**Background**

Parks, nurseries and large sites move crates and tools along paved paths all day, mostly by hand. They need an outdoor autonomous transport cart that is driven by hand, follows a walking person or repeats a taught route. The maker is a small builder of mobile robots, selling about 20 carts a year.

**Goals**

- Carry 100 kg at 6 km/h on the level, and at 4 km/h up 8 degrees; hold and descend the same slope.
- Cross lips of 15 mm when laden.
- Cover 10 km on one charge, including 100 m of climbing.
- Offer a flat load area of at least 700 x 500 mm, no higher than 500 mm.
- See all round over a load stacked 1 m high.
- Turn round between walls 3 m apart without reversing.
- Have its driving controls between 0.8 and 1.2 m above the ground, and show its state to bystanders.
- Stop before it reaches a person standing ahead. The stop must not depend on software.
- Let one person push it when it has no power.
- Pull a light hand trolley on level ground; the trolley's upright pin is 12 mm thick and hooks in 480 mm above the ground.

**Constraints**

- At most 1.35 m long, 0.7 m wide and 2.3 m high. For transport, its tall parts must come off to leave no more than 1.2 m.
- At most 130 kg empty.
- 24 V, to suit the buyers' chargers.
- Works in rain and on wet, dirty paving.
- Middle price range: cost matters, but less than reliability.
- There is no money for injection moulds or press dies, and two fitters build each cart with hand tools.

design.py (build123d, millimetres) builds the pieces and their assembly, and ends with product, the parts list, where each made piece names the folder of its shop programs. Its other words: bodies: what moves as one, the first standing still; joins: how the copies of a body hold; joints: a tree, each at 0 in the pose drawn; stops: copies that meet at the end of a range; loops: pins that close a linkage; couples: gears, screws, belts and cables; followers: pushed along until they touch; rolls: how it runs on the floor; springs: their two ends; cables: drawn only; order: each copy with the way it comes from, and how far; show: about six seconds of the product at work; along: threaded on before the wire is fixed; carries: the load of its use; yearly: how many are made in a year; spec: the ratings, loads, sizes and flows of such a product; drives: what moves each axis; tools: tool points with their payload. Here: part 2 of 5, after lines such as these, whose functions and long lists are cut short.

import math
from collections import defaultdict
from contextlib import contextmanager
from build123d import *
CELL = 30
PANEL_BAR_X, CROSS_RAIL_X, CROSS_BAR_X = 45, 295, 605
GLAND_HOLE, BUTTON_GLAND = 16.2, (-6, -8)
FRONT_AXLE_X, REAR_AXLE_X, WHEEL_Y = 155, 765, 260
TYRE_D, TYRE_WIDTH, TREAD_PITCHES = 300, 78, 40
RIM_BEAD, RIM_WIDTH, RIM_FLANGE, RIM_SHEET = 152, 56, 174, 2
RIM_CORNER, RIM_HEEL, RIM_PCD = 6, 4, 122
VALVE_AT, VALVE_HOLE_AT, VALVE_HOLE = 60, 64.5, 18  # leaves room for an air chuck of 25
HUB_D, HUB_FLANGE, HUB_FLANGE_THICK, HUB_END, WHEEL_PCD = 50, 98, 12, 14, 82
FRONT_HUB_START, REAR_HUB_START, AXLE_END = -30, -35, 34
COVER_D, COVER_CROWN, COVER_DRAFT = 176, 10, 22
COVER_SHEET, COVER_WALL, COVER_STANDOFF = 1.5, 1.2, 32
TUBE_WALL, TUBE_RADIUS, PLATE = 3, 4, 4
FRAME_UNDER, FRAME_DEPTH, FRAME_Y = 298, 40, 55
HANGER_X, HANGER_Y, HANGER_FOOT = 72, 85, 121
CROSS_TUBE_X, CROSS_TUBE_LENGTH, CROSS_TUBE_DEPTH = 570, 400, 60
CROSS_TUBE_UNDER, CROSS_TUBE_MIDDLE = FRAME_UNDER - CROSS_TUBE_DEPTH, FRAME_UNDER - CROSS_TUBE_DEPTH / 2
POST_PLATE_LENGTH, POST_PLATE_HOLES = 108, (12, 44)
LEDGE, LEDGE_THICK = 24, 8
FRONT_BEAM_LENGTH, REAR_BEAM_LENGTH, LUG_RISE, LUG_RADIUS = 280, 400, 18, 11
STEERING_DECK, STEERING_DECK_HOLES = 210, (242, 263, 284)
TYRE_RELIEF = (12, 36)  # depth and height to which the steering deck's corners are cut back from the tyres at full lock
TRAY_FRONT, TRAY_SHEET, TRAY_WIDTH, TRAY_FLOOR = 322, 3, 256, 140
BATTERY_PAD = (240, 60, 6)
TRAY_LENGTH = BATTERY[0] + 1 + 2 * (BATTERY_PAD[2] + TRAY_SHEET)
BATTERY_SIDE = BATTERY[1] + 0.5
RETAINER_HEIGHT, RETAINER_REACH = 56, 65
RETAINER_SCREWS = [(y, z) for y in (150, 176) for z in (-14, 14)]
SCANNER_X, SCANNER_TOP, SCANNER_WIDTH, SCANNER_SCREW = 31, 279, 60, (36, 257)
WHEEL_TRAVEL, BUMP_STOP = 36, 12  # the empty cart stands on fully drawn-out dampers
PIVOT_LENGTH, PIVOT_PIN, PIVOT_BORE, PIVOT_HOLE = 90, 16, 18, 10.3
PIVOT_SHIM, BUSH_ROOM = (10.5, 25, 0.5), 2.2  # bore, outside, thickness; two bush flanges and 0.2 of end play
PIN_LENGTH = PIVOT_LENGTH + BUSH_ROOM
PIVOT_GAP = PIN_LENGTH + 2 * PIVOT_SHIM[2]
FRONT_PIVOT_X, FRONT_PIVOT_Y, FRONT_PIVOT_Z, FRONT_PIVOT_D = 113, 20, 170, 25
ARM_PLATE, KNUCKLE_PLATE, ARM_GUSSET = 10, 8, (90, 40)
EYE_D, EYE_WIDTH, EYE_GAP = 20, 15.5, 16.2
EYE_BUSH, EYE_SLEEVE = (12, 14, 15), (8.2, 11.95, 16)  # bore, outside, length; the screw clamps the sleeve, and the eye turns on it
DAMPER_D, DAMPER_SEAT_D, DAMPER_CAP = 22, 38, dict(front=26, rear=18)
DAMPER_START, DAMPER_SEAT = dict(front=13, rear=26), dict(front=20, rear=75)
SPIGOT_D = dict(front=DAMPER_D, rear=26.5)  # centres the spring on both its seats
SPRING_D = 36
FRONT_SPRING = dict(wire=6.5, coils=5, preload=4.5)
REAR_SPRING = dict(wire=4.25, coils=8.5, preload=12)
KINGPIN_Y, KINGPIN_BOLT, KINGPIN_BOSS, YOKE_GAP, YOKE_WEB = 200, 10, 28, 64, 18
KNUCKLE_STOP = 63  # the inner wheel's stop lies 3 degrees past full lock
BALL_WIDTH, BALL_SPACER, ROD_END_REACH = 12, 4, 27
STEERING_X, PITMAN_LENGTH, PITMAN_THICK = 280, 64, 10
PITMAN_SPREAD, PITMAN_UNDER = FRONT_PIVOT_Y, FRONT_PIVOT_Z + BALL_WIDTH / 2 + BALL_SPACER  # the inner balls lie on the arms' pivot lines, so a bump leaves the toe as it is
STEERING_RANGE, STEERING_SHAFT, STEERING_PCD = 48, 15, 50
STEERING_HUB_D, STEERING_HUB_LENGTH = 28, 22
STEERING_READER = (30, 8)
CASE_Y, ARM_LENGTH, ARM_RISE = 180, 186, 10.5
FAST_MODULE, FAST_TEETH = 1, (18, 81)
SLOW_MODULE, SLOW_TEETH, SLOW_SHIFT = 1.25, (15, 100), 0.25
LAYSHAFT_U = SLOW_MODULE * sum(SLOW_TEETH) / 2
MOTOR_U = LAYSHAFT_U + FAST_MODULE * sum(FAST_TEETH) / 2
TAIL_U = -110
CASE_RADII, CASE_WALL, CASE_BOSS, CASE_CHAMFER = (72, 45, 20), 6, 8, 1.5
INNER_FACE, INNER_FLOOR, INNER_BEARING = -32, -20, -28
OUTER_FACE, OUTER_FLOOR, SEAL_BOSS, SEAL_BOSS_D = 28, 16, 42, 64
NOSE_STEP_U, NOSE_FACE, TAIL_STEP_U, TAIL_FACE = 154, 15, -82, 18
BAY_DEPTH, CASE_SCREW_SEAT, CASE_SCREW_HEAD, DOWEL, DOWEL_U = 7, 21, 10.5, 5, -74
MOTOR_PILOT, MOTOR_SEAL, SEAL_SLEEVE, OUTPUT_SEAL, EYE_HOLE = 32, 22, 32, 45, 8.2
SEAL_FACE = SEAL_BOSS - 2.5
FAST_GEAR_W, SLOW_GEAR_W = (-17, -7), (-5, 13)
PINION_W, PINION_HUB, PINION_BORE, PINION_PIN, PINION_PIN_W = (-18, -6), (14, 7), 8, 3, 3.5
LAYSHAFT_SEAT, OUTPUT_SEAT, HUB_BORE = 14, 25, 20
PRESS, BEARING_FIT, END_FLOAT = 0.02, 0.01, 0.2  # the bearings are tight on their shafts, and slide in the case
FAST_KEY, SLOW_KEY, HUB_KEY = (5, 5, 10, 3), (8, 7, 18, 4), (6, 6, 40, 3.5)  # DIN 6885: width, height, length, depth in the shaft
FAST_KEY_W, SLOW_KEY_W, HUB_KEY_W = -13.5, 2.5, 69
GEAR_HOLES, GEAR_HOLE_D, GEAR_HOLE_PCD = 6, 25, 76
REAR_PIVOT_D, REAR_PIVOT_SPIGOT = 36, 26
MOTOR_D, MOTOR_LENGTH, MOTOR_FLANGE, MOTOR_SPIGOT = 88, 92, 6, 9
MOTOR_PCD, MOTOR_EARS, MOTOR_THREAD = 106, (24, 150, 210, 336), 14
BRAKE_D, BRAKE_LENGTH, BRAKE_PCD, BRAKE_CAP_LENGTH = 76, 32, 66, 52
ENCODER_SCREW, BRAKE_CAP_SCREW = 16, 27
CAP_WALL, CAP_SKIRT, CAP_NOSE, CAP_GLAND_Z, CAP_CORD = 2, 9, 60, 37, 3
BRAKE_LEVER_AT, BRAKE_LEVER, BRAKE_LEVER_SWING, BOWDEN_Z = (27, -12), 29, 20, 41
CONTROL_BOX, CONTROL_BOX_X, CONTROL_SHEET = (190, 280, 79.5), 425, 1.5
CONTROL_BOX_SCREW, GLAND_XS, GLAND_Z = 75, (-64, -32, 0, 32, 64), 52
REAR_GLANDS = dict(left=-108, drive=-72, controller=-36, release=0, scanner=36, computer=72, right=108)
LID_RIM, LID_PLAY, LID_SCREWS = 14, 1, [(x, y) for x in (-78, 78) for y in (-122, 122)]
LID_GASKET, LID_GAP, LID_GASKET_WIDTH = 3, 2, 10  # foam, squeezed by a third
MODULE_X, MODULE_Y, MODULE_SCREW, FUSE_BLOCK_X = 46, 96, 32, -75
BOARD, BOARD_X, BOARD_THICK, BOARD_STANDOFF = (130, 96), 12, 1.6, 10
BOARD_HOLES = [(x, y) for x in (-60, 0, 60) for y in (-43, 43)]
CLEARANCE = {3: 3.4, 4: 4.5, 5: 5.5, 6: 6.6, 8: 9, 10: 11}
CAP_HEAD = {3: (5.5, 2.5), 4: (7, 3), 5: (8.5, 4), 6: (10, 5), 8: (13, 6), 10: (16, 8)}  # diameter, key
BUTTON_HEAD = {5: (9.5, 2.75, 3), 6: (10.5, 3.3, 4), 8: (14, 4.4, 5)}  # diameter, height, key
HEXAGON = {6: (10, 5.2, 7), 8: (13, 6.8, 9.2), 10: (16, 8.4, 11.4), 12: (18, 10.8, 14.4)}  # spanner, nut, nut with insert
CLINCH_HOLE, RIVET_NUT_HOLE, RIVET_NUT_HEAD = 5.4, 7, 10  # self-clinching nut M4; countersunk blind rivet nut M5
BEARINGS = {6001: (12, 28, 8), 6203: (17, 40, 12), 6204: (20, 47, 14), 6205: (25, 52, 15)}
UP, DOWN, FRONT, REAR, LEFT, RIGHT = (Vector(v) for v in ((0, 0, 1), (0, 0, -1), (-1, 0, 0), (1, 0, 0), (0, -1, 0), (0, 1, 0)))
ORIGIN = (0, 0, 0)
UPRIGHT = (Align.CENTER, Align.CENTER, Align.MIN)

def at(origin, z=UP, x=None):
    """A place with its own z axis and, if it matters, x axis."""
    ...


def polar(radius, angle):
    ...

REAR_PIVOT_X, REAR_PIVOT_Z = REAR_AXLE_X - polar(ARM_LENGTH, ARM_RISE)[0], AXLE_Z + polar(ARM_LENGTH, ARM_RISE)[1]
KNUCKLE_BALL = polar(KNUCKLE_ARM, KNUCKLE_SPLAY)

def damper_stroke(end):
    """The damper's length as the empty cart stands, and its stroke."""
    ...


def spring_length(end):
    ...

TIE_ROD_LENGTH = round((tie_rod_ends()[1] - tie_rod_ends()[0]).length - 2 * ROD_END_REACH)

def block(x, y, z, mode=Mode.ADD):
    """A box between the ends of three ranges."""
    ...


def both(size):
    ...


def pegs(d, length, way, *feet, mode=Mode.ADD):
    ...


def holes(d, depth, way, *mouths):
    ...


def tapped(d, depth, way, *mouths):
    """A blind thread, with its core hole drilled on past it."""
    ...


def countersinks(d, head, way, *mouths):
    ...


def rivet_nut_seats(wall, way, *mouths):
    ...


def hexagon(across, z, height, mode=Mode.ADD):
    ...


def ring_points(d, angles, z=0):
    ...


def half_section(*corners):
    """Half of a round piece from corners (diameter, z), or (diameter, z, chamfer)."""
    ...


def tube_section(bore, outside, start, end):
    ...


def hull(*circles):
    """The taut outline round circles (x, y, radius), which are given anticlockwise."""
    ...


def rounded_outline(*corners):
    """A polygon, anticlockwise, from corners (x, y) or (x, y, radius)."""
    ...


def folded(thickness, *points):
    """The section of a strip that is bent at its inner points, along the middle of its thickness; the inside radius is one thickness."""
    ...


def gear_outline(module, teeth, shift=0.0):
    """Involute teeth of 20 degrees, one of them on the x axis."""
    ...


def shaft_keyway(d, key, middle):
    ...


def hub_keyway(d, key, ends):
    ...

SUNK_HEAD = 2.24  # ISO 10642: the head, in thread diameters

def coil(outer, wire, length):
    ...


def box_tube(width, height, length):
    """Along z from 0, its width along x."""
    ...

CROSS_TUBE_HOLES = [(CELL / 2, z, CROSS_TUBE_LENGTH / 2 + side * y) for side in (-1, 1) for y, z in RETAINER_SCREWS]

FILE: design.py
def make_cross_tube():
    with BuildPart() as tube:
        add(box_tube(CELL, CROSS_TUBE_DEPTH, CROSS_TUBE_LENGTH))
        rivet_nut_seats(TUBE_WALL, FRONT, *CROSS_TUBE_HOLES)
    return tube.part


def make_front_beam():
    return box_tube(CELL, CELL, FRONT_BEAM_LENGTH)


def make_rear_beam():
    return box_tube(CELL, CELL, REAR_BEAM_LENGTH)


def make_tube_plug(depth):
    with BuildPart() as plug:
        with BuildSketch():
            RectangleRounded(CELL, depth, TUBE_RADIUS)
        extrude(amount=3)
        chamfer(plug.edges().group_by(Axis.Z)[-1], 1)
        with BuildSketch():
            RectangleRounded(CELL - 2 * TUBE_WALL, depth - 2 * TUBE_WALL, TUBE_RADIUS - TUBE_WALL)
            Rectangle(CELL - 2 * TUBE_WALL - 4, depth - 2 * TUBE_WALL - 4, mode=Mode.SUBTRACT)
        extrude(amount=-15)
    return plug.part


def make_post_plate():
    """Closes a chassis tube and takes the screws of an aluminium post."""
    with BuildPart() as plate:
        with BuildSketch():
            with Locations((0, POST_PLATE_LENGTH / 2)):
                RectangleRounded(CELL, POST_PLATE_LENGTH, 3)
            with Locations(*[(0, y) for y in POST_PLATE_HOLES]):
                Circle(CLEARANCE[6] / 2, mode=Mode.SUBTRACT)
            with Locations((0, POST_PLATE_LENGTH - FRAME_DEPTH / 2 - 6)):
                Circle(2.5, mode=Mode.SUBTRACT)  # vents the tube
        extrude(amount=PLATE / 2, both=True)
    return plate.part


def make_post_ledge():
    """A deck post stands on it, which sets the deck's height; it is welded from below only."""
    with BuildPart() as ledge:
        with BuildSketch():
            RectangleRounded(CELL, LEDGE, 2)
        extrude(amount=-LEDGE_THICK)
    return ledge.part


def make_damper_lug():
    """The origin is the eye; the welded foot lies at -y."""
    with BuildPart() as lug:
        with BuildSketch():
            add(hull((0, 0, LUG_RADIUS), (-13, -LUG_RISE, 0), (13, -LUG_RISE, 0)))
            Circle(EYE_HOLE / 2, mode=Mode.SUBTRACT)
        extrude(amount=PLATE / 2, both=True)
    return lug.part


CHEEK_HOLES = [(side * SCANNER_SCREW[0], SCANNER_SCREW[1] - FRONT_PIVOT_Z, -PLATE / 2) for side in (-1, 1)]


def make_pivot_cheek():
    """Two of them carry the pins of both front arms."""
    top, half = FRAME_UNDER - FRONT_PIVOT_Z, FRAME_Y + 11
    with BuildPart() as cheek:
        with BuildSketch():
            add(hull((-FRONT_PIVOT_Y, 0, 16), (FRONT_PIVOT_Y, 0, 16), (half, top, 0), (-half, top, 0)))
            with GridLocations(2 * FRONT_PIVOT_Y, 0, 2, 1):
                Circle(PIVOT_HOLE / 2, mode=Mode.SUBTRACT)
        extrude(amount=PLATE / 2, both=True)
        rivet_nut_seats(PLATE, UP, *CHEEK_HOLES)
    return cheek.part


def make_cheek_web():
    with BuildPart() as web:
        with BuildSketch():
            Rectangle(PIVOT_GAP, 90)
            Circle(22, mode=Mode.SUBTRACT)
        extrude(amount=PLATE / 2, both=True)
    return web.part


STEERING_FRONT = FRONT_PIVOT_X + PIVOT_GAP / 2 + PLATE
READER_HOLES = [(x, STEERING_READER[0], -PLATE) for x in (-STEERING_READER[1], STEERING_READER[1])]


def make_steering_deck():
    """Carries the steering motor, which is the origin, and holds the two front deck posts between its cheeks."""
    front, rear, cheek = STEERING_FRONT - STEERING_X, TRAY_FRONT - STEERING_X, HANGER_Y + CELL / 2 + PLATE / 2
    start, height = CROSS_RAIL_X - CELL / 2 - STEERING_X - 2, FRAME_UNDER - STEERING_DECK
    foot, knee = start + TYRE_RELIEF[0], 2 * PLATE
    edge = [(front, -42), (start - 45, -42, 20), (foot, -cheek + 12, 4), (foot, -cheek - PLATE), (rear, -cheek - PLATE)]
    with BuildPart() as deck:
        extrude(Plane.YZ.offset(front) * folded(PLATE, (-cheek, knee), (-cheek, -PLATE / 2), (cheek, -PLATE / 2), (cheek, knee)), rear - front)
        extrude(rounded_outline(*edge, *[(p[0], -p[1], *p[2:]) for p in reversed(edge)]), knee, both=True, mode=Mode.INTERSECT)
        for y in (-cheek, cheek):
            extrude(Plane.XZ.offset(y) * rounded_outline((foot, knee), (rear, knee), (rear, height), (start, height), (start, TYRE_RELIEF[1], 20)), PLATE / 2, both=True)
        holes(32.5, PLATE, DOWN, (0, 0, 0))
        holes(CLEARANCE[5], PLATE, DOWN, *ring_points(STEERING_PCD, (45, 135, 225, 315)))
        holes(3, PLATE, UP, *READER_HOLES)
        holes(CLEARANCE[6], 2 * cheek + PLATE, RIGHT, *[(CROSS_RAIL_X - STEERING_X, -cheek - PLATE / 2, z - STEERING_DECK) for z in STEERING_DECK_HOLES])
    return deck.part


def make_battery_tray():
    wall, height = (TRAY_LENGTH - TRAY_SHEET) / 2, FRAME_UNDER - TRAY_FLOOR
    with BuildPart() as tray:
        extrude(Plane.XZ * folded(TRAY_SHEET, (-wall, height), (-wall, -TRAY_SHEET / 2), (wall, -TRAY_SHEET / 2), (wall, height)), TRAY_WIDTH / 2, both=True)
        holes(70, TRAY_SHEET, DOWN, (20, -65, 0), (20, 65, 0))  # drains
    return tray.part


def make_battery_pad():
    with BuildPart() as pad:
        with BuildSketch():
            RectangleRounded(*BATTERY_PAD[:2], 5)
        extrude(amount=BATTERY_PAD[2])
    return pad.part


def make_battery_retainer():
    """The origin lies where the battery's side meets the cross tube's face."""
    middle = TRAY_SHEET / 2
    with BuildPart() as retainer:
        extrude(folded(TRAY_SHEET, (-RETAINER_REACH, middle), (-middle, middle), (-middle, 58)), RETAINER_HEIGHT / 2, both=True)
        with BuildSketch(Plane.XZ):
            with Locations((-RETAINER_REACH + 25, 0)):
                RectangleRounded(34, RETAINER_HEIGHT - 16, 4)
        extrude(amount=-TRAY_SHEET, mode=Mode.SUBTRACT)
        holes(CLEARANCE[5], TRAY_SHEET, FRONT, *[(0, y - BATTERY_SIDE, z) for y, z in RETAINER_SCREWS])
    return retainer.part


def make_pivot_bracket():
    """Hangs under the cross tube; the origin is the middle of the rear arm's pin."""
    cheek, top, radius = (PIVOT_GAP + PLATE) / 2, CROSS_TUBE_UNDER - REAR_PIVOT_Z, 18
    front = CROSS_TUBE_X - CELL / 2 - REAR_PIVOT_X
    with BuildPart() as bracket:
        extrude(Plane.YZ.offset(front) * folded(PLATE, (-cheek, -radius), (-cheek, top - PLATE / 2), (cheek, top - PLATE / 2), (cheek, -radius)), radius - front)
        extrude(Plane.XZ * rounded_outline((front, -radius, radius), (radius, -radius, radius), (radius, top), (front, top)), cheek + PLATE, both=True, mode=Mode.INTERSECT)
        holes(PIVOT_HOLE, 2 * cheek + PLATE, RIGHT, (0, -cheek - PLATE / 2, 0))
    return bracket.part


# ---------------------------------------------------------------- arms, knuckles and steering

PIN_D, PIN_THREAD = PIVOT_PIN - 0.06, 18


def make_pivot_pin():
    d, end = PIN_D, PIN_LENGTH / 2
    with BuildPart() as pin:
        revolve(half_section((0, -end), (d, -end, 0.6), (d, end, 0.6), (0, end)), Axis.Z)
        tapped(10, PIN_THREAD, UP, (0, 0, -end))
        tapped(10, PIN_THREAD, DOWN, (0, 0, end))
    return pin.part


def bush_housing(outside, length):
    end = length / 2
    with BuildPart() as housing:
        revolve(half_section((PIVOT_BORE, -end, 0.5), (outside, -end), (outside, end), (PIVOT_BORE, end, 0.5)), Axis.Z)
    return housing.part


def make_front_pivot_tube():
    return bush_housing(FRONT_PIVOT_D, PIVOT_LENGTH)


KINGPIN_LENGTH, KINGPIN_BORE = YOKE_GAP - 2 * PIVOT_SHIM[2], 10.2
KINGPIN_BOSS_LENGTH = KINGPIN_LENGTH - BUSH_ROOM


def make_kingpin_boss():
    return bush_housing(KINGPIN_BOSS, KINGPIN_BOSS_LENGTH)


def make_front_arm():
    """The origin is the kingpin; y points outward. The knuckle's web stops on the slanted face behind the boss."""
    root = FRONT_PIVOT_Y + FRONT_PIVOT_D / 2 - KINGPIN_Y
    heel, toe = (tuple(Vector(along, YOKE_WEB).rotate(Axis.Z, -KNUCKLE_STOP))[:2] for along in (24, 13.5))
    with BuildPart() as arm:
        with BuildSketch():
            add(rounded_outline((-60, root), (1, root), (17, -52, 40), heel, toe, (-21, toe[1]), (-60, -54, 12)))
            Circle(KINGPIN_BOSS / 2, mode=Mode.SUBTRACT)
            with Locations((-27, -126)):
                Circle(15, mode=Mode.SUBTRACT)
        extrude(amount=ARM_PLATE / 2, both=True)
    return arm.part


def make_arm_gusset():
    """Stands under the front arm and ties the lower end of the kingpin's boss to it."""
    length, depth = ARM_GUSSET
    with BuildPart() as gusset:
        extrude(rounded_outline((0, 0), (0, -depth), (8, -depth, 4), (length, -6, 4), (length, 0)), KNUCKLE_PLATE / 2, both=True)
    return gusset.part


def yoke_ear(*arm):
    with BuildPart() as ear:
        with BuildSketch():
            add(hull((-YOKE_WEB, YOKE_WEB, 0), (0, 0, 16), *arm, (YOKE_WEB, YOKE_WEB, 0)))
            Circle(KINGPIN_BOLT / 2, mode=Mode.SUBTRACT)
        extrude(amount=KNUCKLE_PLATE / 2, both=True)
    return ear.part


def make_knuckle_ear():
    return yoke_ear()


def make_knuckle_arm():
    with BuildPart() as arm:
        add(yoke_ear((*KNUCKLE_BALL, 11)))
        holes(8, KNUCKLE_PLATE, UP, (*KNUCKLE_BALL, -KNUCKLE_PLATE / 2))
    return arm.part


def make_knuckle_web():
    with BuildPart() as web:
        with BuildSketch():
            Rectangle(2 * YOKE_WEB, YOKE_GAP + 2 * KNUCKLE_PLATE)
            Circle(9.1, mode=Mode.SUBTRACT)
        extrude(amount=KNUCKLE_PLATE)
    return web.part


AXLE_NUT, AXLE_SHOULDER = 12, HUB_END - 0.5  # M12, with its run-out under the washer


def make_stub_axle():
    foot = KINGPIN_Y + YOKE_WEB - WHEEL_Y
    collar, seat = foot + KNUCKLE_PLATE, BEARINGS[6203][0] - 0.02
    with BuildPart() as axle:
        revolve(half_section((0, foot), (18, foot, 1), (18, collar), (23, collar), (23, FRONT_HUB_START), (seat, FRONT_HUB_START), (seat, AXLE_SHOULDER, 0.5),
                             (AXLE_NUT, AXLE_SHOULDER), (AXLE_NUT, AXLE_END, 1), (0, AXLE_END)), Axis.Z)
    return axle.part


def make_kingpin():
    """Hollow: its bolt clamps it between the knuckle's ears."""
    end = KINGPIN_LENGTH / 2
    with BuildPart() as pin:
        revolve(half_section((KINGPIN_BORE, -end), (PIN_D, -end, 0.4), (PIN_D, end, 0.4), (KINGPIN_BORE, end)), Axis.Z)
    return pin.part


PITMAN_TAPS = [(-PITMAN_LENGTH, y, 0) for y in (-PITMAN_SPREAD, PITMAN_SPREAD)]
STEERING_KEY = (5, 5, 32, 3)
STEERING_HUB_UNDER = PITMAN_UNDER + PITMAN_THICK - STEERING_HUB_LENGTH


def make_steering_arm():
    with BuildPart() as arm:
        extrude(hull((0, 0, 22), (-PITMAN_LENGTH, PITMAN_SPREAD, 12), (-PITMAN_LENGTH, -PITMAN_SPREAD, 12)), PITMAN_THICK)
        holes(STEERING_HUB_D + 0.2, PITMAN_THICK, UP, ORIGIN)
        holes(8, PITMAN_THICK, UP, *PITMAN_TAPS)
    return arm.part


def make_steering_hub():
    with BuildPart() as hub:
        revolve(half_section((STEERING_SHAFT, 0, 0.5), (STEERING_HUB_D, 0, 0.5), (STEERING_HUB_D, STEERING_HUB_LENGTH, 0.5), (STEERING_SHAFT, STEERING_HUB_LENGTH, 0.5)), Axis.Z)
        hub_keyway(STEERING_SHAFT, STEERING_KEY, (0, STEERING_HUB_LENGTH))
    return hub.part


TIE_ROD_HEX, TIE_ROD_THREAD = 14, 20


def make_tie_rod():
    with BuildPart() as rod:
        hexagon(TIE_ROD_HEX, 0, TIE_ROD_LENGTH)
        tapped(8, TIE_ROD_THREAD, UP, (0, 0, 0))
        tapped(8, TIE_ROD_THREAD, DOWN, (0, 0, TIE_ROD_LENGTH))
    return rod.part


def make_front_spring():
    return coil(SPRING_D, FRONT_SPRING["wire"], spring_length("front"))


def make_rear_spring():
    return coil(SPRING_D, REAR_SPRING["wire"], spring_length("rear"))


# ---------------------------------------------------------------- wheels; z counts outward from the wheel's middle

WHEEL_BOLTS, COVER_SCREWS = (45, 135, 225, 315), (0, 90, 180, 270)
RIM_BOLTS = [22.5 + 45 * k for k in range(8)]  # they hold the halves together against the tyre's air, also off the hub
HUB_FLANGE_BACK = -RIM_SHEET - HUB_FLANGE_THICK


def hub(start, *bore):
    with BuildPart() as body:
        outside = [(HUB_D, start, 1), (HUB_D, HUB_FLANGE_BACK), (HUB_FLANGE, HUB_FLANGE_BACK, 0.5), (HUB_FLANGE, -RIM_SHEET, 0.5), (HUB_D, -RIM_SHEET), (HUB_D, HUB_END, 1)]
        revolve(half_section(*outside, *bore), Axis.Z)
        holes(8, HUB_FLANGE_THICK, DOWN, *ring_points(WHEEL_PCD, WHEEL_BOLTS, -RIM_SHEET))
        holes(4, HUB_FLANGE_THICK, DOWN, *ring_points(WHEEL_PCD, COVER_SCREWS, -RIM_SHEET))
    return body.part


FRONT_HUB_BORE = 33


def make_front_hub():
    seat, width = BEARINGS[6203][1] - PRESS, BEARINGS[6203][2]
    outer, inner = HUB_END - width, FRONT_HUB_START + width
    return hub(FRONT_HUB_START, (seat, HUB_END, 0.5), (seat, outer), (FRONT_HUB_BORE, outer), (FRONT_HUB_BORE, inner), (seat, inner), (seat, FRONT_HUB_START, 0.5))


def make_rear_hub():
    with BuildPart() as body:
        add(hub(REAR_HUB_START, (HUB_BORE, HUB_END, 0.5), (HUB_BORE, REAR_HUB_START, 0.5)))
        hub_keyway(HUB_BORE, HUB_KEY, (REAR_HUB_START, HUB_END))
    return body.part


SPACER_BORE, SPACER_LENGTH = 17.5, HUB_END - FRONT_HUB_START - 2 * BEARINGS[6203][2]


def make_bearing_spacer():
    with BuildPart() as spacer:
        revolve(half_section((SPACER_BORE, 0), (23, 0, 0.3), (23, SPACER_LENGTH, 0.3), (SPACER_BORE, SPACER_LENGTH)), Axis.Z)
    return spacer.part


RIM_HOLE, VALVE_ANGLE = HUB_D + 0.4, 90


def make_rim_half():
    seat, lip = RIM_BEAD / 2, RIM_WIDTH / 2
    with BuildPart() as rim:
        revolve(Plane.XZ * rounded_outline(
            (RIM_HOLE / 2, 0), (seat, 0, RIM_CORNER + RIM_SHEET), (seat, lip, RIM_HEEL), (RIM_FLANGE / 2, lip), (RIM_FLANGE / 2, lip + RIM_SHEET),
            (seat - RIM_SHEET, lip + RIM_SHEET, RIM_HEEL + RIM_SHEET), (seat - RIM_SHEET, RIM_SHEET, RIM_CORNER), (RIM_HOLE / 2, RIM_SHEET)), Axis.Z)
        holes(CLEARANCE[8], RIM_SHEET, UP, *ring_points(WHEEL_PCD, WHEEL_BOLTS))
        holes(CLEARANCE[4], RIM_SHEET, UP, *ring_points(WHEEL_PCD, COVER_SCREWS))
        holes(CLEARANCE[6], RIM_SHEET, UP, *ring_points(RIM_PCD, RIM_BOLTS))
        holes(VALVE_HOLE, RIM_CORNER + RIM_SHEET, UP, polar(VALVE_HOLE_AT, VALVE_ANGLE))
    return rim.part


COVER_FOOT = RIM_WIDTH / 2 + RIM_SHEET
COVER_SCREW_SEAT = RIM_SHEET + COVER_STANDOFF + COVER_WALL - COVER_FOOT


def cover_form(inset, foot):
    """A shallow dome with a stepped rim, a raised four-lobed middle and four pockets; z counts from the rim's flange."""
    radius, edge, ledge, lobe, lobe_at, pocket_width, pocket_end = COVER_D / 2, 4.2, 2.8, 24, 29, 36, 82
    lean, slope, top = inset * math.tan(math.radians(45 - COVER_DRAFT / 2)), math.tan(math.radians(COVER_DRAFT)), COVER_CROWN + 2

    def dome(lift, *rim):
        with BuildSketch(Plane.XZ) as section:
            with BuildLine():
                crown = TangentArc((0, COVER_CROWN + lift - inset), (radius - 4 - lean, edge + lift - inset), tangent=(1, 0))
                Polyline(crown @ 1, *rim, (0, foot), crown @ 0)
            make_face()
        return section.sketch

    with BuildPart() as middle:
        for size, places in ((44, Locations(ORIGIN)), (lobe, PolarLocations(lobe_at, 4))):
            with places, Locations((0, 0, -inset)):
                Cone(size - lean + (top - 3) * slope, size - lean - 3 * slope, top, align=UPRIGHT)
        revolve(dome(1, (radius, foot)), Axis.Z, mode=Mode.INTERSECT)
    with BuildPart() as form:
        revolve(dome(0, (radius - 3 - lean, ledge - inset), (radius - 1.4 - inset / 2, ledge - inset), (radius - 0.3 - inset, ledge - 1.1 - inset / 2), (radius - inset - foot / 7, foot)), Axis.Z)
        for angle in COVER_SCREWS:
            with BuildSketch(Rot(0, 0, angle) * Pos(pocket_end, 0, edge + 0.4 - inset) * Rot(0, -4, 0)):
                RectangleRounded(pocket_end - 38, pocket_width + 2 * lean, 1, align=(Align.MAX, Align.CENTER))
            extrude(amount=top, taper=-COVER_DRAFT, mode=Mode.SUBTRACT)
        add(middle.part)
        with Locations((0, 0, COVER_SCREW_SEAT - inset)), PolarLocations(WHEEL_PCD / 2, len(COVER_SCREWS)):
            Cone(3.8 + inset, 5 + inset, top, rotation=(0, 0, 90), align=UPRIGHT, mode=Mode.SUBTRACT)
    return form.part


def make_wheel_cover():
    with BuildPart() as cover:
        add(cover_form(0, 0.2))  # trimmed just clear of the flange
        add(cover_form(COVER_WALL, -5), mode=Mode.SUBTRACT)
        holes(CLEARANCE[4], COVER_CROWN, UP, *ring_points(WHEEL_PCD, COVER_SCREWS))
    return cover.part


TYRE_BEAD = RIM_BEAD / 2 - 0.2  # stretched onto the rim


def tyre_room():
    crown, lip, wide = TYRE_D / 2, RIM_WIDTH / 2, TYRE_WIDTH / 2
    with BuildSketch() as room:
        with BuildLine():
            Polyline((TYRE_BEAD + 11, 6 - lip), (TYRE_BEAD, 10 - lip), (TYRE_BEAD, lip - 10), (TYRE_BEAD + 11, lip - 6))
            for s in (-1, 1):
                ThreePointArc((TYRE_BEAD + 11, s * (lip - 6)), (crown - 36, s * (wide - 5)), (crown - 16, s * (wide - 11)))
            ThreePointArc((crown - 16, 11 - wide), (crown - 8, 0), (crown - 16, wide - 11))
        make_face()
    return room.sketch


def make_tyre():
    crown, lip, wide = TYRE_D / 2, RIM_WIDTH / 2, TYRE_WIDTH / 2
    shoulder, flange, step = (crown - 10, wide - 7), RIM_FLANGE / 2 + 2, math.pi * TYRE_D / TREAD_PITCHES
    with BuildPart() as tyre:
        with BuildSketch(Plane.XZ):
            with BuildLine():
                Polyline((flange, -lip), (TYRE_BEAD + RIM_HEEL, -lip), (TYRE_BEAD, RIM_HEEL - lip), (TYRE_BEAD, lip - RIM_HEEL), (TYRE_BEAD + RIM_HEEL, lip), (flange, lip))
                walls = [ThreePointArc((flange, s * lip), (crown - 34, s * wide), (shoulder[0], s * shoulder[1])) for s in (-1, 1)]
                ThreePointArc((shoulder[0], -shoulder[1]), (crown, 0), shoulder)
            make_face()
            with Locations(*[wall @ share for wall in walls for share in (0.2, 0.85)]):
                Circle(1.2)  # the ribs round each sidewall
            add(tyre_room(), mode=Mode.SUBTRACT)
        revolve(axis=Axis.Z)
        zigzag = [(-0.52 * step, 7), (-0.2 * step, 7), (0, 12), (0.3 * step, 12), (0.52 * step, 7)]
        groove = rounded_outline(*zigzag, *[(u, v + 3.4) for u, v in reversed(zigzag)])
        notch = rounded_outline((-5, -14), (-1.5, -14), (-1.5, -3), (4, 1), (4, 14), (-0.5, 14), (-0.5, 3), (-5, -1))
        cuts = []
        for turn in (Rot(0, 0, 0), Rot(180, 0, 180 / TREAD_PITCHES)):
            cuts.append(turn * Solid.extrude((Plane.YZ.offset(crown - 5) * groove).face(), (6, 0, 0)))
            cuts.append(turn * Pos(crown - 10, 3, wide - 14) * Rot(0, -32, 0) * Solid.extrude((Plane.YZ * notch).face(), (9, 0, 0)))
        add([Rot(0, 0, 360 * k / TREAD_PITCHES) * cut for k in range(TREAD_PITCHES) for cut in cuts], mode=Mode.SUBTRACT)
    return tyre.part


def make_inner_tube():
    """As it lies in the tyre, pumped up, with its angled valve."""
    wall, valve = 1.5, Vector(polar(VALVE_AT, VALVE_ANGLE))
    with BuildPart() as tube:
        with BuildSketch(Plane.XZ):
            add(tyre_room())
            offset(amount=-wall, mode=Mode.SUBTRACT)
        revolve(axis=Axis.Z)
        pegs(3.8, TYRE_BEAD + wall / 2 - VALVE_AT, valve.normalized(), valve)
        pegs(7.6, 29, UP, valve + DOWN * 3)
    return tube.part


# ---------------------------------------------------------------- rear drive unit; x is u and z is w

FLANK = math.degrees(math.acos((CASE_RADII[0] - CASE_RADII[1]) / MOTOR_U))
CASE_SCREWS = [(u, side * v) for side in (-1, 1) for u, v in (
    polar(CASE_RADII[0] + 1, 130),
    *[tuple(Vector(polar(CASE_RADII[0] + 1, FLANK)) + polar(along, FLANK - 90))[:2] for along in (22, 72)],
    tuple(Vector(polar(CASE_RADII[1] + 1, 62)) + (MOTOR_U, 0))[:2])]
MOTOR_SCREWS = [(MOTOR_U + u, v) for u, v, _ in ring_points(MOTOR_PCD, MOTOR_EARS)]
CASE_THREAD, DOWEL_DEPTH, BEARING_RELIEF, BEARING_BOSS, CASE_FILLET = 16, 9, 1.5, 57, 7


def case_outline():
    axle, motor, nose = CASE_RADII
    with BuildSketch() as outline:
        add(hull((0, 0, axle), (MOTOR_U, 0, motor), (ARM_LENGTH, 0, nose), (MOTOR_U, 0, motor)))
        add(hull((TAIL_U, 0, 12), (-50, 0, 21)))
        with Locations(*CASE_SCREWS):
            Circle(CASE_BOSS)
        offset(amount=CASE_FILLET)  # out and back in: rounds the inside corners
        offset(amount=-CASE_FILLET)
    return outline.sketch


def gear_room(half):
    return hull((0, 0, CASE_RADII[0] - CASE_WALL), (MOTOR_U, 0, CASE_RADII[1] - CASE_WALL if half == "inner" else 20))


def case_bays(half):
    """Shallow bays that leave ribs on the case's outside."""
    bay = hull((44, -14, 7), (53, -19, 7), (53, 19, 7), (44, 14, 7))
    bays = [Rot(0, 0, angle) * bay for angle in range(60, 360, 60)]
    return bays + [hull((100, -28, 7), (130, -21, 7), (130, 21, 7), (100, 28, 7))] * (half == "outer")


BACK_BORES = ((MOTOR_U, MOTOR_PILOT), (ARM_LENGTH, REAR_PIVOT_SPIGOT))  # the motor comes off with its pinion on
INNER_BOSS_TOP = INNER_BEARING + BEARINGS[6204][2]
BEARING_SEATS = {  # u, diameter, mouth, floor, and the diameter of the room under the inner ring
    "inner": [(0, BEARINGS[6204][1] + BEARING_FIT, INNER_BOSS_TOP, INNER_BEARING, 38), (LAYSHAFT_U, BEARINGS[6001][1] + BEARING_FIT, INNER_FLOOR, INNER_BEARING, 21)],
    "outer": [(u, BEARINGS[number][1] + BEARING_FIT, OUTER_FLOOR, OUTER_FLOOR + BEARINGS[number][2] + END_FLOAT, relief) for u, number, relief in ((0, 6205, OUTPUT_SEAL), (LAYSHAFT_U, 6001, 21))],
}


def bearing_seats(half):
    for u, d, mouth, floor, relief in BEARING_SEATS[half]:
        way = UP * math.copysign(1, floor - mouth)
        holes(d, abs(floor - mouth), way, (u, 0, mouth))
        holes(relief, BEARING_RELIEF, way, (u, 0, floor))
        countersinks(d, d + 1, way, (u, 0, mouth))


def make_inner_case():
    with BuildPart() as case:
        extrude(case_outline(), INNER_FACE)
        chamfer(case.edges().group_by(Axis.Z)[0], CASE_CHAMFER)
        extrude(gear_room("inner"), INNER_FLOOR, mode=Mode.SUBTRACT)
        pegs(BEARING_BOSS, INNER_BOSS_TOP - INNER_FLOOR, UP, (0, 0, INNER_FLOOR))
        for bay in case_bays("inner"):
            extrude(Pos(0, 0, INNER_FACE) * bay, BAY_DEPTH, mode=Mode.SUBTRACT)
        for ends in ((0, -EYE_GAP / 2), (-TAIL_FACE, INNER_FACE)):
            block((TAIL_U - 20, TAIL_STEP_U), both(60), ends, Mode.SUBTRACT)
        bearing_seats("inner")
        for u, d in BACK_BORES:
            holes(d, -INNER_FACE, UP, (u, 0, INNER_FACE))
            countersinks(d, d + 1, UP, (u, 0, INNER_FACE))
        tapped(5, MOTOR_THREAD, UP, *[(u, v, INNER_FACE) for u, v in MOTOR_SCREWS])  # thread locker seals the two that reach the gear room
        tapped(6, CASE_THREAD, DOWN, *CASE_SCREWS)
        holes(DOWEL - PRESS, DOWEL_DEPTH, DOWN, (DOWEL_U, 0, 0))
        holes(EYE_HOLE, -INNER_FACE, DOWN, (TAIL_U, 0, 0))
    return case.part

def make_outer_case():
    with BuildPart() as case:
        extrude(case_outline(), OUTER_FACE)
        chamfer(case.edges().group_by(Axis.Z)[-1], CASE_CHAMFER)
        revolve(half_section((0, OUTER_FACE), (SEAL_BOSS_D, OUTER_FACE), (SEAL_BOSS_D, SEAL_BOSS, CASE_CHAMFER), (0, SEAL_BOSS)), Axis.Z)
        extrude(gear_room("outer"), OUTER_FLOOR, mode=Mode.SUBTRACT)
        for bay in case_bays("outer"):
            extrude(Pos(0, 0, OUTER_FACE) * bay, -BAY_DEPTH, mode=Mode.SUBTRACT)
        for ends in ((0, EYE_GAP / 2), (TAIL_FACE, OUTER_FACE)):
            block((TAIL_U - 20, TAIL_STEP_U), both(60), ends, Mode.SUBTRACT)
        block((NOSE_STEP_U, ARM_LENGTH + 30), both(100), (NOSE_FACE, OUTER_FACE), Mode.SUBTRACT)
        bearing_seats("outer")
        holes(OUTPUT_SEAL, SEAL_FACE, UP, (0, 0, 0))
        holes(SEAL_SLEEVE + 2, SEAL_BOSS, UP, (0, 0, 0))
        holes(REAR_PIVOT_SPIGOT, NOSE_FACE, UP, (ARM_LENGTH, 0, 0))
        countersinks(REAR_PIVOT_SPIGOT, REAR_PIVOT_SPIGOT + 1, UP, (ARM_LENGTH, 0, 0))
        holes(CLEARANCE[6], OUTER_FACE, UP, *CASE_SCREWS)
        holes(CASE_SCREW_HEAD, OUTER_FACE, UP, *[(u, v, CASE_SCREW_SEAT) for u, v in CASE_SCREWS])
        holes(DOWEL + PRESS, DOWEL_DEPTH, UP, (DOWEL_U, 0, 0))
        holes(EYE_HOLE, OUTER_FACE, UP, (TAIL_U, 0, 0))
    return case.part


def make_rear_pivot_tube():
    """Pressed through the inner case's nose, it also locates the outer case."""
    start, tight, free = NOSE_FACE - PIVOT_LENGTH, REAR_PIVOT_SPIGOT + 0.04, REAR_PIVOT_SPIGOT - 0.04
    with BuildPart() as tube:
        revolve(half_section((PIVOT_BORE, start, 0.5), (REAR_PIVOT_D, start, 2), (REAR_PIVOT_D, INNER_FACE), (tight, INNER_FACE), (tight, -1), (free, -0.5), (free, NOSE_FACE, 0.8), (PIVOT_BORE, NOSE_FACE, 0.5)), Axis.Z)
    return tube.part


SEAL_SLEEVE_W = (OUTER_FLOOR + BEARINGS[6205][2], WHEEL_Y - CASE_Y + REAR_HUB_START)
JOURNAL_END = SEAL_SLEEVE_W[1] - 1  # short of the hub, which bears on the sleeve


def make_output_shaft():
    wheel, seat = WHEEL_Y - CASE_Y, OUTPUT_SEAT + PRESS
    inner, outer = (BEARINGS[number][0] + BEARING_FIT for number in (6204, 6205))
    journal, shoulder = INNER_BOSS_TOP, JOURNAL_END
    with BuildPart() as shaft:
        revolve(half_section(
            (0, INNER_BEARING), (inner, INNER_BEARING, 0.8), (inner, journal), (seat, journal, 0.5), (seat, SLOW_GEAR_W[1]), (31, SLOW_GEAR_W[1]), (31, OUTER_FLOOR),
            (outer, OUTER_FLOOR), (outer, shoulder, 0.8), (HUB_BORE - 0.03, shoulder), (HUB_BORE - 0.03, wheel + AXLE_SHOULDER, 0.5),
            (AXLE_NUT, wheel + AXLE_SHOULDER), (AXLE_NUT, wheel + AXLE_END, 1), (0, wheel + AXLE_END)), Axis.Z)
        shaft_keyway(OUTPUT_SEAT, SLOW_KEY, SLOW_KEY_W)
        shaft_keyway(HUB_BORE, HUB_KEY, HUB_KEY_W)
    return shaft.part


SEAL_SLEEVE_BORE = OUTPUT_SEAT + 0.04


def make_seal_sleeve():
    """The seal runs on it, and the axle's nut clamps the hub through it and the bearing's inner ring against the shaft's collar."""
    start, end = SEAL_SLEEVE_W
    with BuildPart() as sleeve:
        revolve(half_section((SEAL_SLEEVE_BORE, start, 0.3), (SEAL_SLEEVE, start, 1), (SEAL_SLEEVE, end, 0.3), (SEAL_SLEEVE_BORE, end)), Axis.Z)
    return sleeve.part


LAYSHAFT_TEETH_W = (FAST_GEAR_W[1], SLOW_GEAR_W[1] + 1)


def make_layshaft():
    journal, seat, end = BEARINGS[6001][0] + BEARING_FIT, LAYSHAFT_SEAT + PRESS, OUTER_FLOOR + BEARINGS[6001][2]
    with BuildPart() as shaft:
        revolve(half_section(
            (0, INNER_BEARING), (journal, INNER_BEARING, 0.5), (journal, INNER_FLOOR), (seat, INNER_FLOOR, 0.3), (seat, LAYSHAFT_TEETH_W[0]),
            (15, LAYSHAFT_TEETH_W[0]), (15, OUTER_FLOOR), (journal, OUTER_FLOOR), (journal, end, 0.5), (0, end)), Axis.Z)
        extrude(Pos(0, 0, LAYSHAFT_TEETH_W[0]) * gear_outline(SLOW_MODULE, SLOW_TEETH[0], SLOW_SHIFT), LAYSHAFT_TEETH_W[1] - LAYSHAFT_TEETH_W[0], UP)
        shaft_keyway(LAYSHAFT_SEAT, FAST_KEY, FAST_KEY_W)
    return shaft.part


def keyed_gear(outline, ends, bore, key):
    with BuildPart() as gear:
        extrude(Pos(0, 0, ends[0]) * outline, ends[1] - ends[0], UP)
        holes(bore, ends[1] - ends[0], UP, (0, 0, ends[0]))
        countersinks(bore, bore + 1, DOWN, (0, 0, ends[1]))
        hub_keyway(bore, key, ends)
    return gear.part


def make_fast_gear():
    return keyed_gear(gear_outline(FAST_MODULE, FAST_TEETH[1]), FAST_GEAR_W, LAYSHAFT_SEAT, FAST_KEY)


SLOW_GEAR_HOLES = ring_points(GEAR_HOLE_PCD, [(k + 0.5) * 360 / GEAR_HOLES for k in range(GEAR_HOLES)], SLOW_GEAR_W[1])


def make_slow_gear():
    with BuildPart() as gear:
        add(keyed_gear(gear_outline(SLOW_MODULE, SLOW_TEETH[1], -SLOW_SHIFT), SLOW_GEAR_W, OUTPUT_SEAT, SLOW_KEY))
        holes(GEAR_HOLE_D, SLOW_GEAR_W[1] - SLOW_GEAR_W[0], DOWN, *SLOW_GEAR_HOLES)
    return gear.part


def make_motor_pinion():
    with BuildPart() as pinion:
        extrude(Pos(0, 0, PINION_W[0]) * gear_outline(FAST_MODULE, FAST_TEETH[0]), PINION_W[1] - PINION_W[0], UP)
        revolve(half_section((0, PINION_W[1]), (PINION_HUB[0], PINION_W[1]), (*PINION_HUB, 0.5), (0, PINION_HUB[1])), Axis.Z)
        holes(PINION_BORE, PINION_HUB[1] - PINION_W[0], UP, (0, 0, PINION_W[0]))
        countersinks(PINION_BORE, PINION_BORE + 1, UP, (0, 0, PINION_W[0]))
        holes(PINION_PIN, PINION_HUB[0], RIGHT, (0, -PINION_HUB[0] / 2, PINION_PIN_W))
    return pinion.part


BRAKE_CAP_SEAT, BOWDEN_Y, BOWDEN_SOCKET = BRAKE_LENGTH + 10, BRAKE_LEVER_AT[1] + BRAKE_LEVER, 10


def make_brake_cap():
    """Shuts in brake, release lever and encoder, and seals on the motor's shell with an O-ring. z counts from the motor's end; the nose toward -x takes the leads' gland and the Bowden cable's ferrule."""
    bore, groove, roof = MOTOR_D + 0.6, MOTOR_D + 1.54 * CAP_CORD, BRAKE_CAP_LENGTH - CAP_WALL
    low, high = (z - CAP_SKIRT / 2 for z in both(CAP_CORD + 1))
    shell, band, floor = bore + 2 * CAP_WALL, groove + 2 * CAP_WALL, CAP_GLAND_Z - 13
    posts = [(0, y, BRAKE_LENGTH) for y in both(2 * BRAKE_CAP_SCREW)]
    with BuildPart() as cap:
        revolve(half_section((0, -CAP_SKIRT), (band, -CAP_SKIRT), (band, 0), (shell, 2), (shell, BRAKE_CAP_LENGTH, 3), (0, BRAKE_CAP_LENGTH)), Axis.Z)
        block((-CAP_NOSE, -30), both(2 * BOWDEN_Y + 10), (floor - CAP_WALL, BRAKE_CAP_LENGTH))
        revolve(half_section((0, -CAP_SKIRT), (bore + 1.2, -CAP_SKIRT), (bore, 0.6 - CAP_SKIRT), (bore, low), (groove, low), (groove, high), (bore, high), (bore, roof, 2), (0, roof)), Axis.Z, mode=Mode.SUBTRACT)
        block((CAP_WALL - CAP_NOSE, -30), both(24), (floor, roof), Mode.SUBTRACT)
        pegs(11, roof - BRAKE_LENGTH, UP, *posts)
        holes(CLEARANCE[3], BRAKE_CAP_LENGTH, UP, *posts)
        holes(7.5, BRAKE_CAP_LENGTH, UP, *[(x, y, BRAKE_CAP_SEAT) for x, y, _ in posts])
        holes(GLAND_HOLE, CAP_WALL, REAR, (-CAP_NOSE, 0, CAP_GLAND_Z))
        for d, depth in ((5.2, BOWDEN_SOCKET), (2.5, CAP_NOSE - 30)):
            holes(d, depth, REAR, (-CAP_NOSE, BOWDEN_Y, BOWDEN_Z))
    return cap.part


# ---------------------------------------------------------------- control box

MODULE_PLACES = [(x, y) for y in (-MODULE_Y, MODULE_Y) for x in (-MODULE_X, MODULE_X)]
MODULES = {name: Pos(x, y, 0) for name, (x, y) in zip(("Contactor", "Main fuse", "Steering driver", "Converter"), MODULE_PLACES)} | {"Fuse block": Pos(FUSE_BLOCK_X, 0, 0) * Rot(0, 0, 90)}
MAIN_SWITCH_HOLE, MAIN_SWITCH_Z = 22.3, 20
LID_STANDOFF, LID_TOP = CONTROL_BOX[2] + LID_GAP - CONTROL_SHEET, CONTROL_BOX[2] + LID_GAP + CONTROL_SHEET
CLINCH_NUTS = LID_SCREWS + [tuple((place * Pos(x, 0, 0)).position)[:2] for place in MODULES.values() for x in both(2 * MODULE_SCREW)]


def folded_tray(length, width, height):
    """A floor on z = 0 with four walls bent up from it. The corners and their reliefs are welded shut; the beads are left out"""
    t = CONTROL_SHEET
    relief = 2 * t + 1
    with BuildPart() as tray:
        for plane, span, other in ((Plane.XZ, length, width), (Plane.YZ, width, length)):
            wall = span / 2 - t / 2
            extrude(plane * folded(t, (-wall, height), (-wall, t / 2), (wall, t / 2), (wall, height)), other / 2 - relief, both=True)
            with BuildSketch(plane):
                with Locations(*[(x, (height + relief) / 2) for x in (-wall, wall)]):
                    Rectangle(t, height - relief)
            extrude(amount=other / 2 - t - 0.2, both=True)
    return tray.part


def make_control_box():
    length, width, height = CONTROL_BOX
    with BuildPart() as box:
        add(folded_tray(length, width, height))
        holes(GLAND_HOLE, width, RIGHT, *[(x, -width / 2, GLAND_Z) for x in GLAND_XS])
        holes(MAIN_SWITCH_HOLE, CONTROL_SHEET, RIGHT, (0, -width / 2, MAIN_SWITCH_Z))
        holes(GLAND_HOLE, CONTROL_SHEET, FRONT, *[(length / 2, y, GLAND_Z) for y in REAR_GLANDS.values()])
        holes(CLEARANCE[5], CONTROL_SHEET, UP, *[(x, y, 0) for x in (-CONTROL_BOX_SCREW, CONTROL_BOX_SCREW) for y in (-FRAME_Y, FRAME_Y)])
        holes(4.2, CONTROL_SHEET, UP, *[(BOARD_X + x, y) for x, y in BOARD_HOLES])
        holes(CLINCH_HOLE, CONTROL_SHEET, UP, *CLINCH_NUTS)
    return box.part


def make_control_lid():
    """Its rim hangs clear of the box; four standoffs take its screws and set the gasket's squeeze."""
    length, width = (size + 2 * (CONTROL_SHEET + LID_PLAY) for size in CONTROL_BOX[:2])
    with BuildPart() as lid:
        add(folded_tray(length, width, LID_RIM))
        holes(CLEARANCE[5], CONTROL_SHEET, UP, *LID_SCREWS)
    return lid.part


def make_lid_gasket():
    length, width, _ = CONTROL_BOX
    with BuildPart() as gasket:
        with BuildSketch():
            RectangleRounded(length, width, 1)
            RectangleRounded(length - 2 * LID_GASKET_WIDTH, width - 2 * LID_GASKET_WIDTH, 4, mode=Mode.SUBTRACT)
        extrude(amount=LID_GASKET)
    return gasket.part


def make_relay_board():
    with BuildPart() as board:
        with BuildSketch():
            Rectangle(*BOARD)
            with Locations(*BOARD_HOLES):
                Circle(1.6, mode=Mode.SUBTRACT)
        extrude(amount=BOARD_THICK)
    return board.part


# ---------------------------------------------------------------- bought: fasteners, bearings and seals


def shank(d, length):
    return [(0, -length), (d, -length, 0.1 * d), (d, 0)]


def make_cap_screw(d, length):
    head, key = CAP_HEAD[d]
    with BuildPart() as screw:
        revolve(half_section(*shank(d, length), (head, 0), (head, d, 0.08 * d), (0, d)), Axis.Z)
        hexagon(key, d, -0.55 * d, Mode.SUBTRACT)
    return screw.part


def make_button_screw(d, length):
    head, height, key = BUTTON_HEAD[d]
    with BuildPart() as screw:
        revolve(half_section(*shank(d, length), (head, 0), (head, 0.15 * height), (0.85 * head, 0.55 * height), (1.2 * key, height), (0, height)), Axis.Z)
        hexagon(key, height, -0.6 * height, Mode.SUBTRACT)
    return screw.part


def make_sunk_screw(d, length):
    with BuildPart() as screw:
        revolve(half_section((0, -length), (d, -length, 0.1 * d), (d, -0.62 * d), (SUNK_HEAD * d, 0), (0, 0)), Axis.Z)
        hexagon(d / 2 + 0.5, 0, -0.4 * d, Mode.SUBTRACT)
    return screw.part


def make_hexagon_bolt(d, length):
    with BuildPart() as bolt:
        revolve(half_section(*shank(d, length), (0, 0)), Axis.Z)
        hexagon(HEXAGON[d][0], 0, 0.64 * d)
    return bolt.part


def make_set_screw(d, length):
    with BuildPart() as screw:
        revolve(half_section(*shank(d, length), (0, 0)), Axis.Z)
        hexagon(d / 2, 0, -0.5 * d, Mode.SUBTRACT)
    return screw.part


def make_tapping_screw(d, length):
    with BuildPart() as screw:
        revolve(half_section((0, -length), (0.2 * d, -length), (d, 0.8 * d - length), (d, 0), (1.9 * d, 0), (1.9 * d, 0.83 * d, 0.33 * d), (0, 0.83 * d)), Axis.Z)
        for x, y in ((d, 0.2 * d), (0.2 * d, d)):
            block(both(x), both(y), (0.35 * d, d), Mode.SUBTRACT)
    return screw.part


RIVET_NUT_LENGTH, RIVET_NUT_NECK = 13, 7


def make_rivet_nut():
    """Drawn before it is set; its head lies flush with z = 0."""
    with BuildPart() as nut:
        revolve(half_section((5, -RIVET_NUT_LENGTH), (RIVET_NUT_HOLE, -RIVET_NUT_LENGTH, 0.4), (RIVET_NUT_HOLE, (RIVET_NUT_HOLE - RIVET_NUT_HEAD) / 2), (RIVET_NUT_HEAD, 0),
                             (5.6, 0), (5.6, -RIVET_NUT_NECK), (5, -RIVET_NUT_NECK)), Axis.Z)
    return nut.part


def make_plain_nut(d, across, height):
    with BuildPart() as nut:
        hexagon(across, 0, height)
        holes(d, height, UP, (0, 0, 0))
    return nut.part


def make_lock_nut(d):
    across, height, whole = HEXAGON[d]
    with BuildPart() as nut:
        hexagon(across, 0, height)
        revolve(half_section((0, height), (0.94 * across, height), (0.8 * across, whole), (0, whole)), Axis.Z)
        holes(d, whole, UP, (0, 0, 0))
    return nut.part


def make_ring(bore, outside, thickness):
    with BuildPart() as ring:
        revolve(tube_section(bore, outside, 0, thickness), Axis.Z)
    return ring.part


def make_o_ring(bore, cord):
    with BuildPart() as ring:
        Torus((bore + cord) / 2, cord / 2)
    return ring.part


def make_pin(d, length, bore=0):
    with BuildPart() as pin:
        revolve(half_section((bore, 0), (d, 0, 0.1 * d), (d, length, 0.1 * d), (bore, length)), Axis.Z)
    return pin.part


def make_key(width, height, length):
    with BuildPart() as key:
        with BuildSketch():
            SlotOverall(length, width)
        extrude(amount=height)
    return key.part


def make_standoff(length, stud):
    with BuildPart() as standoff:
        revolve(half_section(*shank(4, stud), (0, 0)), Axis.Z)
        hexagon(7, 0, length)
        holes(4, 10, DOWN, (0, 0, length))
    return standoff.part


def make_clinch_nut():
    with BuildPart() as nut:
        revolve(half_section((4, -0.9), (CLINCH_HOLE, -0.9), (CLINCH_HOLE, 0), (7.9, 0), (7.9, 2), (4, 2)), Axis.Z)
    return nut.part


def make_ring_bolt():
    with BuildPart() as bolt:
        revolve(half_section(*shank(6, 8), (17, 0), (15, 5), (0, 5)), Axis.Z)
        with Locations(at((0, 0, 18), RIGHT)):
            Torus(13, 3)
    return bolt.part


def bearing_split(number):
    bore, outside, _ = BEARINGS[number]
    return bore + 0.32 * (outside - bore)


def raceway(number, gap):
    """Corners of the track that the balls run in, going up."""
    d, middle = bearing_split(number) + gap, BEARINGS[number][2] / 2
    return [(d, middle - 1.5 + gap / 2), (d - 2, middle - 1.5 + gap / 2), (d - 2, middle + 1.5 - gap / 2), (d, middle + 1.5 - gap / 2)]


def make_inner_ring(number):
    (bore, _, width), land = BEARINGS[number], bearing_split(number)
    with BuildPart() as ring:
        revolve(half_section((bore, 0), (land, 0), *raceway(number, 0), (land, width), (bore, width)), Axis.Z)
    return ring.part


def make_outer_ring(number):
    """With its balls and both seals."""
    bore, outside, width = BEARINGS[number]
    inside, land = bearing_split(number) + 0.1, outside - 0.25 * (outside - bore)
    with BuildPart() as ring:
        revolve(half_section((inside, 0.3), (land, 0.3), (land, 0), (outside, 0, 0.3), (outside, width, 0.3), (land, width), (land, width - 0.3), (inside, width - 0.3), *reversed(raceway(number, 0.1))), Axis.Z)
    return ring.part


def make_shaft_seal(shaft, outside):
    """7 wide; the air side lies on z = 0."""
    with BuildPart() as seal:
        revolve(half_section((shaft + 3, 0), (outside, 0, 0.5), (outside, 7, 0.5), (outside - 3.4, 7), (outside - 3.4, 2), (shaft + 4.4, 2), (shaft + 4.4, 6.5), (shaft + 3, 6.5), (shaft, 5), (shaft + 3, 2)), Axis.Z)
    return seal.part


def make_flanged_bush(bore, length, flange):
    with BuildPart() as bush:
        revolve(half_section((bore, flange - length), (PIVOT_BORE, flange - length, 0.4), (PIVOT_BORE, 0), (24, 0), (24, flange), (bore, flange, 0.3)), Axis.Z)
    return bush.part


def make_rod_end():
    """The ball's bore runs along y, the M8 stud points down."""
    with BuildPart() as end:
        pegs(24, 9, RIGHT, (0, -4.5, 0))
        chamfer(end.edges().filter_by(GeomType.CIRCLE), 1.2)
        revolve(half_section((0, -42), (8, -42, 0.8), (8, -17), (8.8, -10), (0, -10)), Axis.Z)
        Sphere(8, mode=Mode.SUBTRACT)
        countersinks(14, 18, RIGHT, (0, -4.5, 0))
        countersinks(14, 18, LEFT, (0, 4.5, 0))
    return end.part


def make_rod_end_ball():
    with BuildPart() as ball:
        Sphere(7.95)
        Box(16, 16, BALL_WIDTH, mode=Mode.INTERSECT)
        holes(8, BALL_WIDTH, UP, (0, 0, -BALL_WIDTH / 2))
    return ball.part


# ---------------------------------------------------------------- bought: dampers; z runs from the lower eye to the upper, the eyes' bores along x

PISTON, ROD_GUIDE, CAP_SPIGOT, ROD_THREAD = 6, 4, 4, 10
CAP_NAMES = dict(front="Damper cap", rear="Rear damper cap")


def damper_eye():
    pegs(EYE_D, EYE_WIDTH, REAR, (-EYE_WIDTH / 2, 0, 0))
    holes(EYE_BUSH[1], EYE_WIDTH, REAR, (-EYE_WIDTH / 2, 0, 0))


def damper_top(end):
    length, stroke = damper_stroke(end)
    return length - DAMPER_CAP[end] - CAP_SPIGOT - BUMP_STOP - stroke


def make_damper(end):
    start, seat, top = DAMPER_START[end], DAMPER_SEAT[end], damper_top(end)
    floor, bore = top - ROD_GUIDE - PISTON - damper_stroke(end)[1] - BUMP_STOP / 2, DAMPER_D - 4
    with BuildPart() as body:
        revolve(half_section((0, 6), (12, 6), (12, start), (DAMPER_D, start, 1), (DAMPER_D, seat - 3), (DAMPER_SEAT_D, seat - 3), (DAMPER_SEAT_D, seat),
                             (SPIGOT_D[end], seat), (SPIGOT_D[end], seat + CAP_SPIGOT), (DAMPER_D, seat + 2 * CAP_SPIGOT),
                             (DAMPER_D, top, 1), (8.1, top), (8.1, top - ROD_GUIDE), (bore, top - ROD_GUIDE), (bore, floor), (0, floor)), Axis.Z)
        damper_eye()
    return body.part


def damper_rod_end(end):
    return damper_stroke(end)[0] - DAMPER_CAP[end] - CAP_SPIGOT + ROD_THREAD


def make_damper_rod(end):
    top, tip = damper_top(end) - ROD_GUIDE, damper_rod_end(end)
    with BuildPart() as rod:
        revolve(half_section((0, top - PISTON), (DAMPER_D - 4.1, top - PISTON), (DAMPER_D - 4.1, top), (8, top), (8, tip, 0.6), (0, tip)), Axis.Z)
    return rod.part


def make_bump_stop():
    with BuildPart() as stop:
        revolve(half_section((7.8, 0), (16, 0), (DAMPER_D - 2, BUMP_STOP / 2), (DAMPER_D - 2, BUMP_STOP), (7.8, BUMP_STOP)), Axis.Z)
    return stop.part


def make_damper_cap(end):
    seat = -DAMPER_CAP[end]
    foot = seat - CAP_SPIGOT
    with BuildPart() as cap:
        revolve(half_section((0, foot), (SPIGOT_D[end], foot, 1), (SPIGOT_D[end], seat), (DAMPER_SEAT_D, seat), (DAMPER_SEAT_D, seat + 3), (14, seat + 5), (14, -6), (0, -6)), Axis.Z)
        damper_eye()
        holes(8, ROD_THREAD + 2, UP, (0, 0, foot))
    return cap.part


# ---------------------------------------------------------------- bought: motors, brakes and encoders

MOTOR_HOLES = ring_points(MOTOR_PCD, MOTOR_EARS, -MOTOR_FLANGE)
BRAKE_SCREWS = (60, 180, 300)
BRAKE_KEY, BRAKE_KEY_Z = (3, 3, 10, 1.8), 7


def make_drive_motor():
    """Steel shell, two end bells with their bearings, four magnets and the brush holders. The mounting face is z = 0; its spigot holds the shaft's seal."""
    end, bell, inside, pilot = -MOTOR_LENGTH, 12, MOTOR_D - 7, MOTOR_PILOT - 0.04
    with BuildPart() as motor:
        revolve(half_section((10.1, MOTOR_SPIGOT - 7), (MOTOR_SEAL, MOTOR_SPIGOT - 7), (MOTOR_SEAL, MOTOR_SPIGOT, 0.5), (pilot, MOTOR_SPIGOT, 0.5), (pilot, 0), (MOTOR_D, 0), (MOTOR_D, end, 1),
                             (10.1, end), (10.1, end + bell), (inside, end + bell), (inside, -bell), (10.1, -bell)), Axis.Z)
        for angle in MOTOR_EARS:
            extrude(hull((*polar(MOTOR_D / 2 - 10, angle), 12), (*polar(MOTOR_PCD / 2, angle), 6)), -MOTOR_FLANGE)
        with BuildSketch(Plane.XY.offset(-18)):
            Circle(inside / 2)
            Circle(31, mode=Mode.SUBTRACT)
            for angle in (0, 90):
                Rectangle(MOTOR_D, 10, rotation=angle, mode=Mode.SUBTRACT)
        extrude(amount=-42)
        for side in (-1, 1):
            block(both(8), (side * 14.2, side * 30), (end + bell, end + bell + 11))
        pegs(15, 10, FRONT, (2 - MOTOR_D / 2, 0, end + 18))
        holes(CLEARANCE[5], MOTOR_FLANGE, UP, *MOTOR_HOLES)
        holes(4, 10, UP, *ring_points(BRAKE_PCD, BRAKE_SCREWS, end))
    return motor.part


def make_armature():
    """Shaft, wound stack and commutator."""
    end, tip = -MOTOR_LENGTH - BRAKE_LENGTH - 11, PINION_HUB[1] - INNER_FACE
    with BuildPart() as armature:
        revolve(half_section(
            (0, end), (10, end, 0.5), (10, -79), (28, -79), (28, -67), (52, -66, 3), (52, -60), (60.6, -60), (60.6, -18), (52, -18), (52, -13, 3), (10, -13),
            (10, PINION_W[0] - INNER_FACE), (PINION_BORE - 0.02, PINION_W[0] - INNER_FACE), (PINION_BORE - 0.02, tip, 0.5), (0, tip)), Axis.Z)
        shaft_keyway(10, BRAKE_KEY, -MOTOR_LENGTH - BRAKE_KEY_Z)
        holes(PINION_PIN, PINION_BORE, RIGHT, (0, -PINION_BORE / 2, PINION_PIN_W - INNER_FACE))
    return armature.part


ENCODER_TAPS = [(0, y, BRAKE_LENGTH) for y in (-ENCODER_SCREW, ENCODER_SCREW)]
BRAKE_CAP_TAPS = [(0, y, BRAKE_LENGTH) for y in (-BRAKE_CAP_SCREW, BRAKE_CAP_SCREW)]


def make_brake():
    """Coil body and armature plate on three sleeves; the disc rubs on the motor's end, z = 0."""
    sleeves = ring_points(BRAKE_PCD, BRAKE_SCREWS)
    with BuildPart() as brake:
        revolve(half_section((19, 5.6), (BRAKE_D - 1, 5.6), (BRAKE_D - 1, 9.6), (BRAKE_D, 9.6), (BRAKE_D, BRAKE_LENGTH, 0.8), (19, BRAKE_LENGTH)), Axis.Z)
        pegs(7, 6, UP, *sleeves)
        holes(4.3, BRAKE_LENGTH, UP, *sleeves)
        holes(3, 8, DOWN, *ENCODER_TAPS, *BRAKE_CAP_TAPS)
        with Locations((*BRAKE_LEVER_AT, BRAKE_LENGTH)):
            holes(6.1, 8, DOWN, ORIGIN)
            pegs(3, 3, UP, (5, 18, 0), Vector(-5, 18).rotate(Axis.Z, BRAKE_LEVER_SWING))  # the lever's stops
    return brake.part
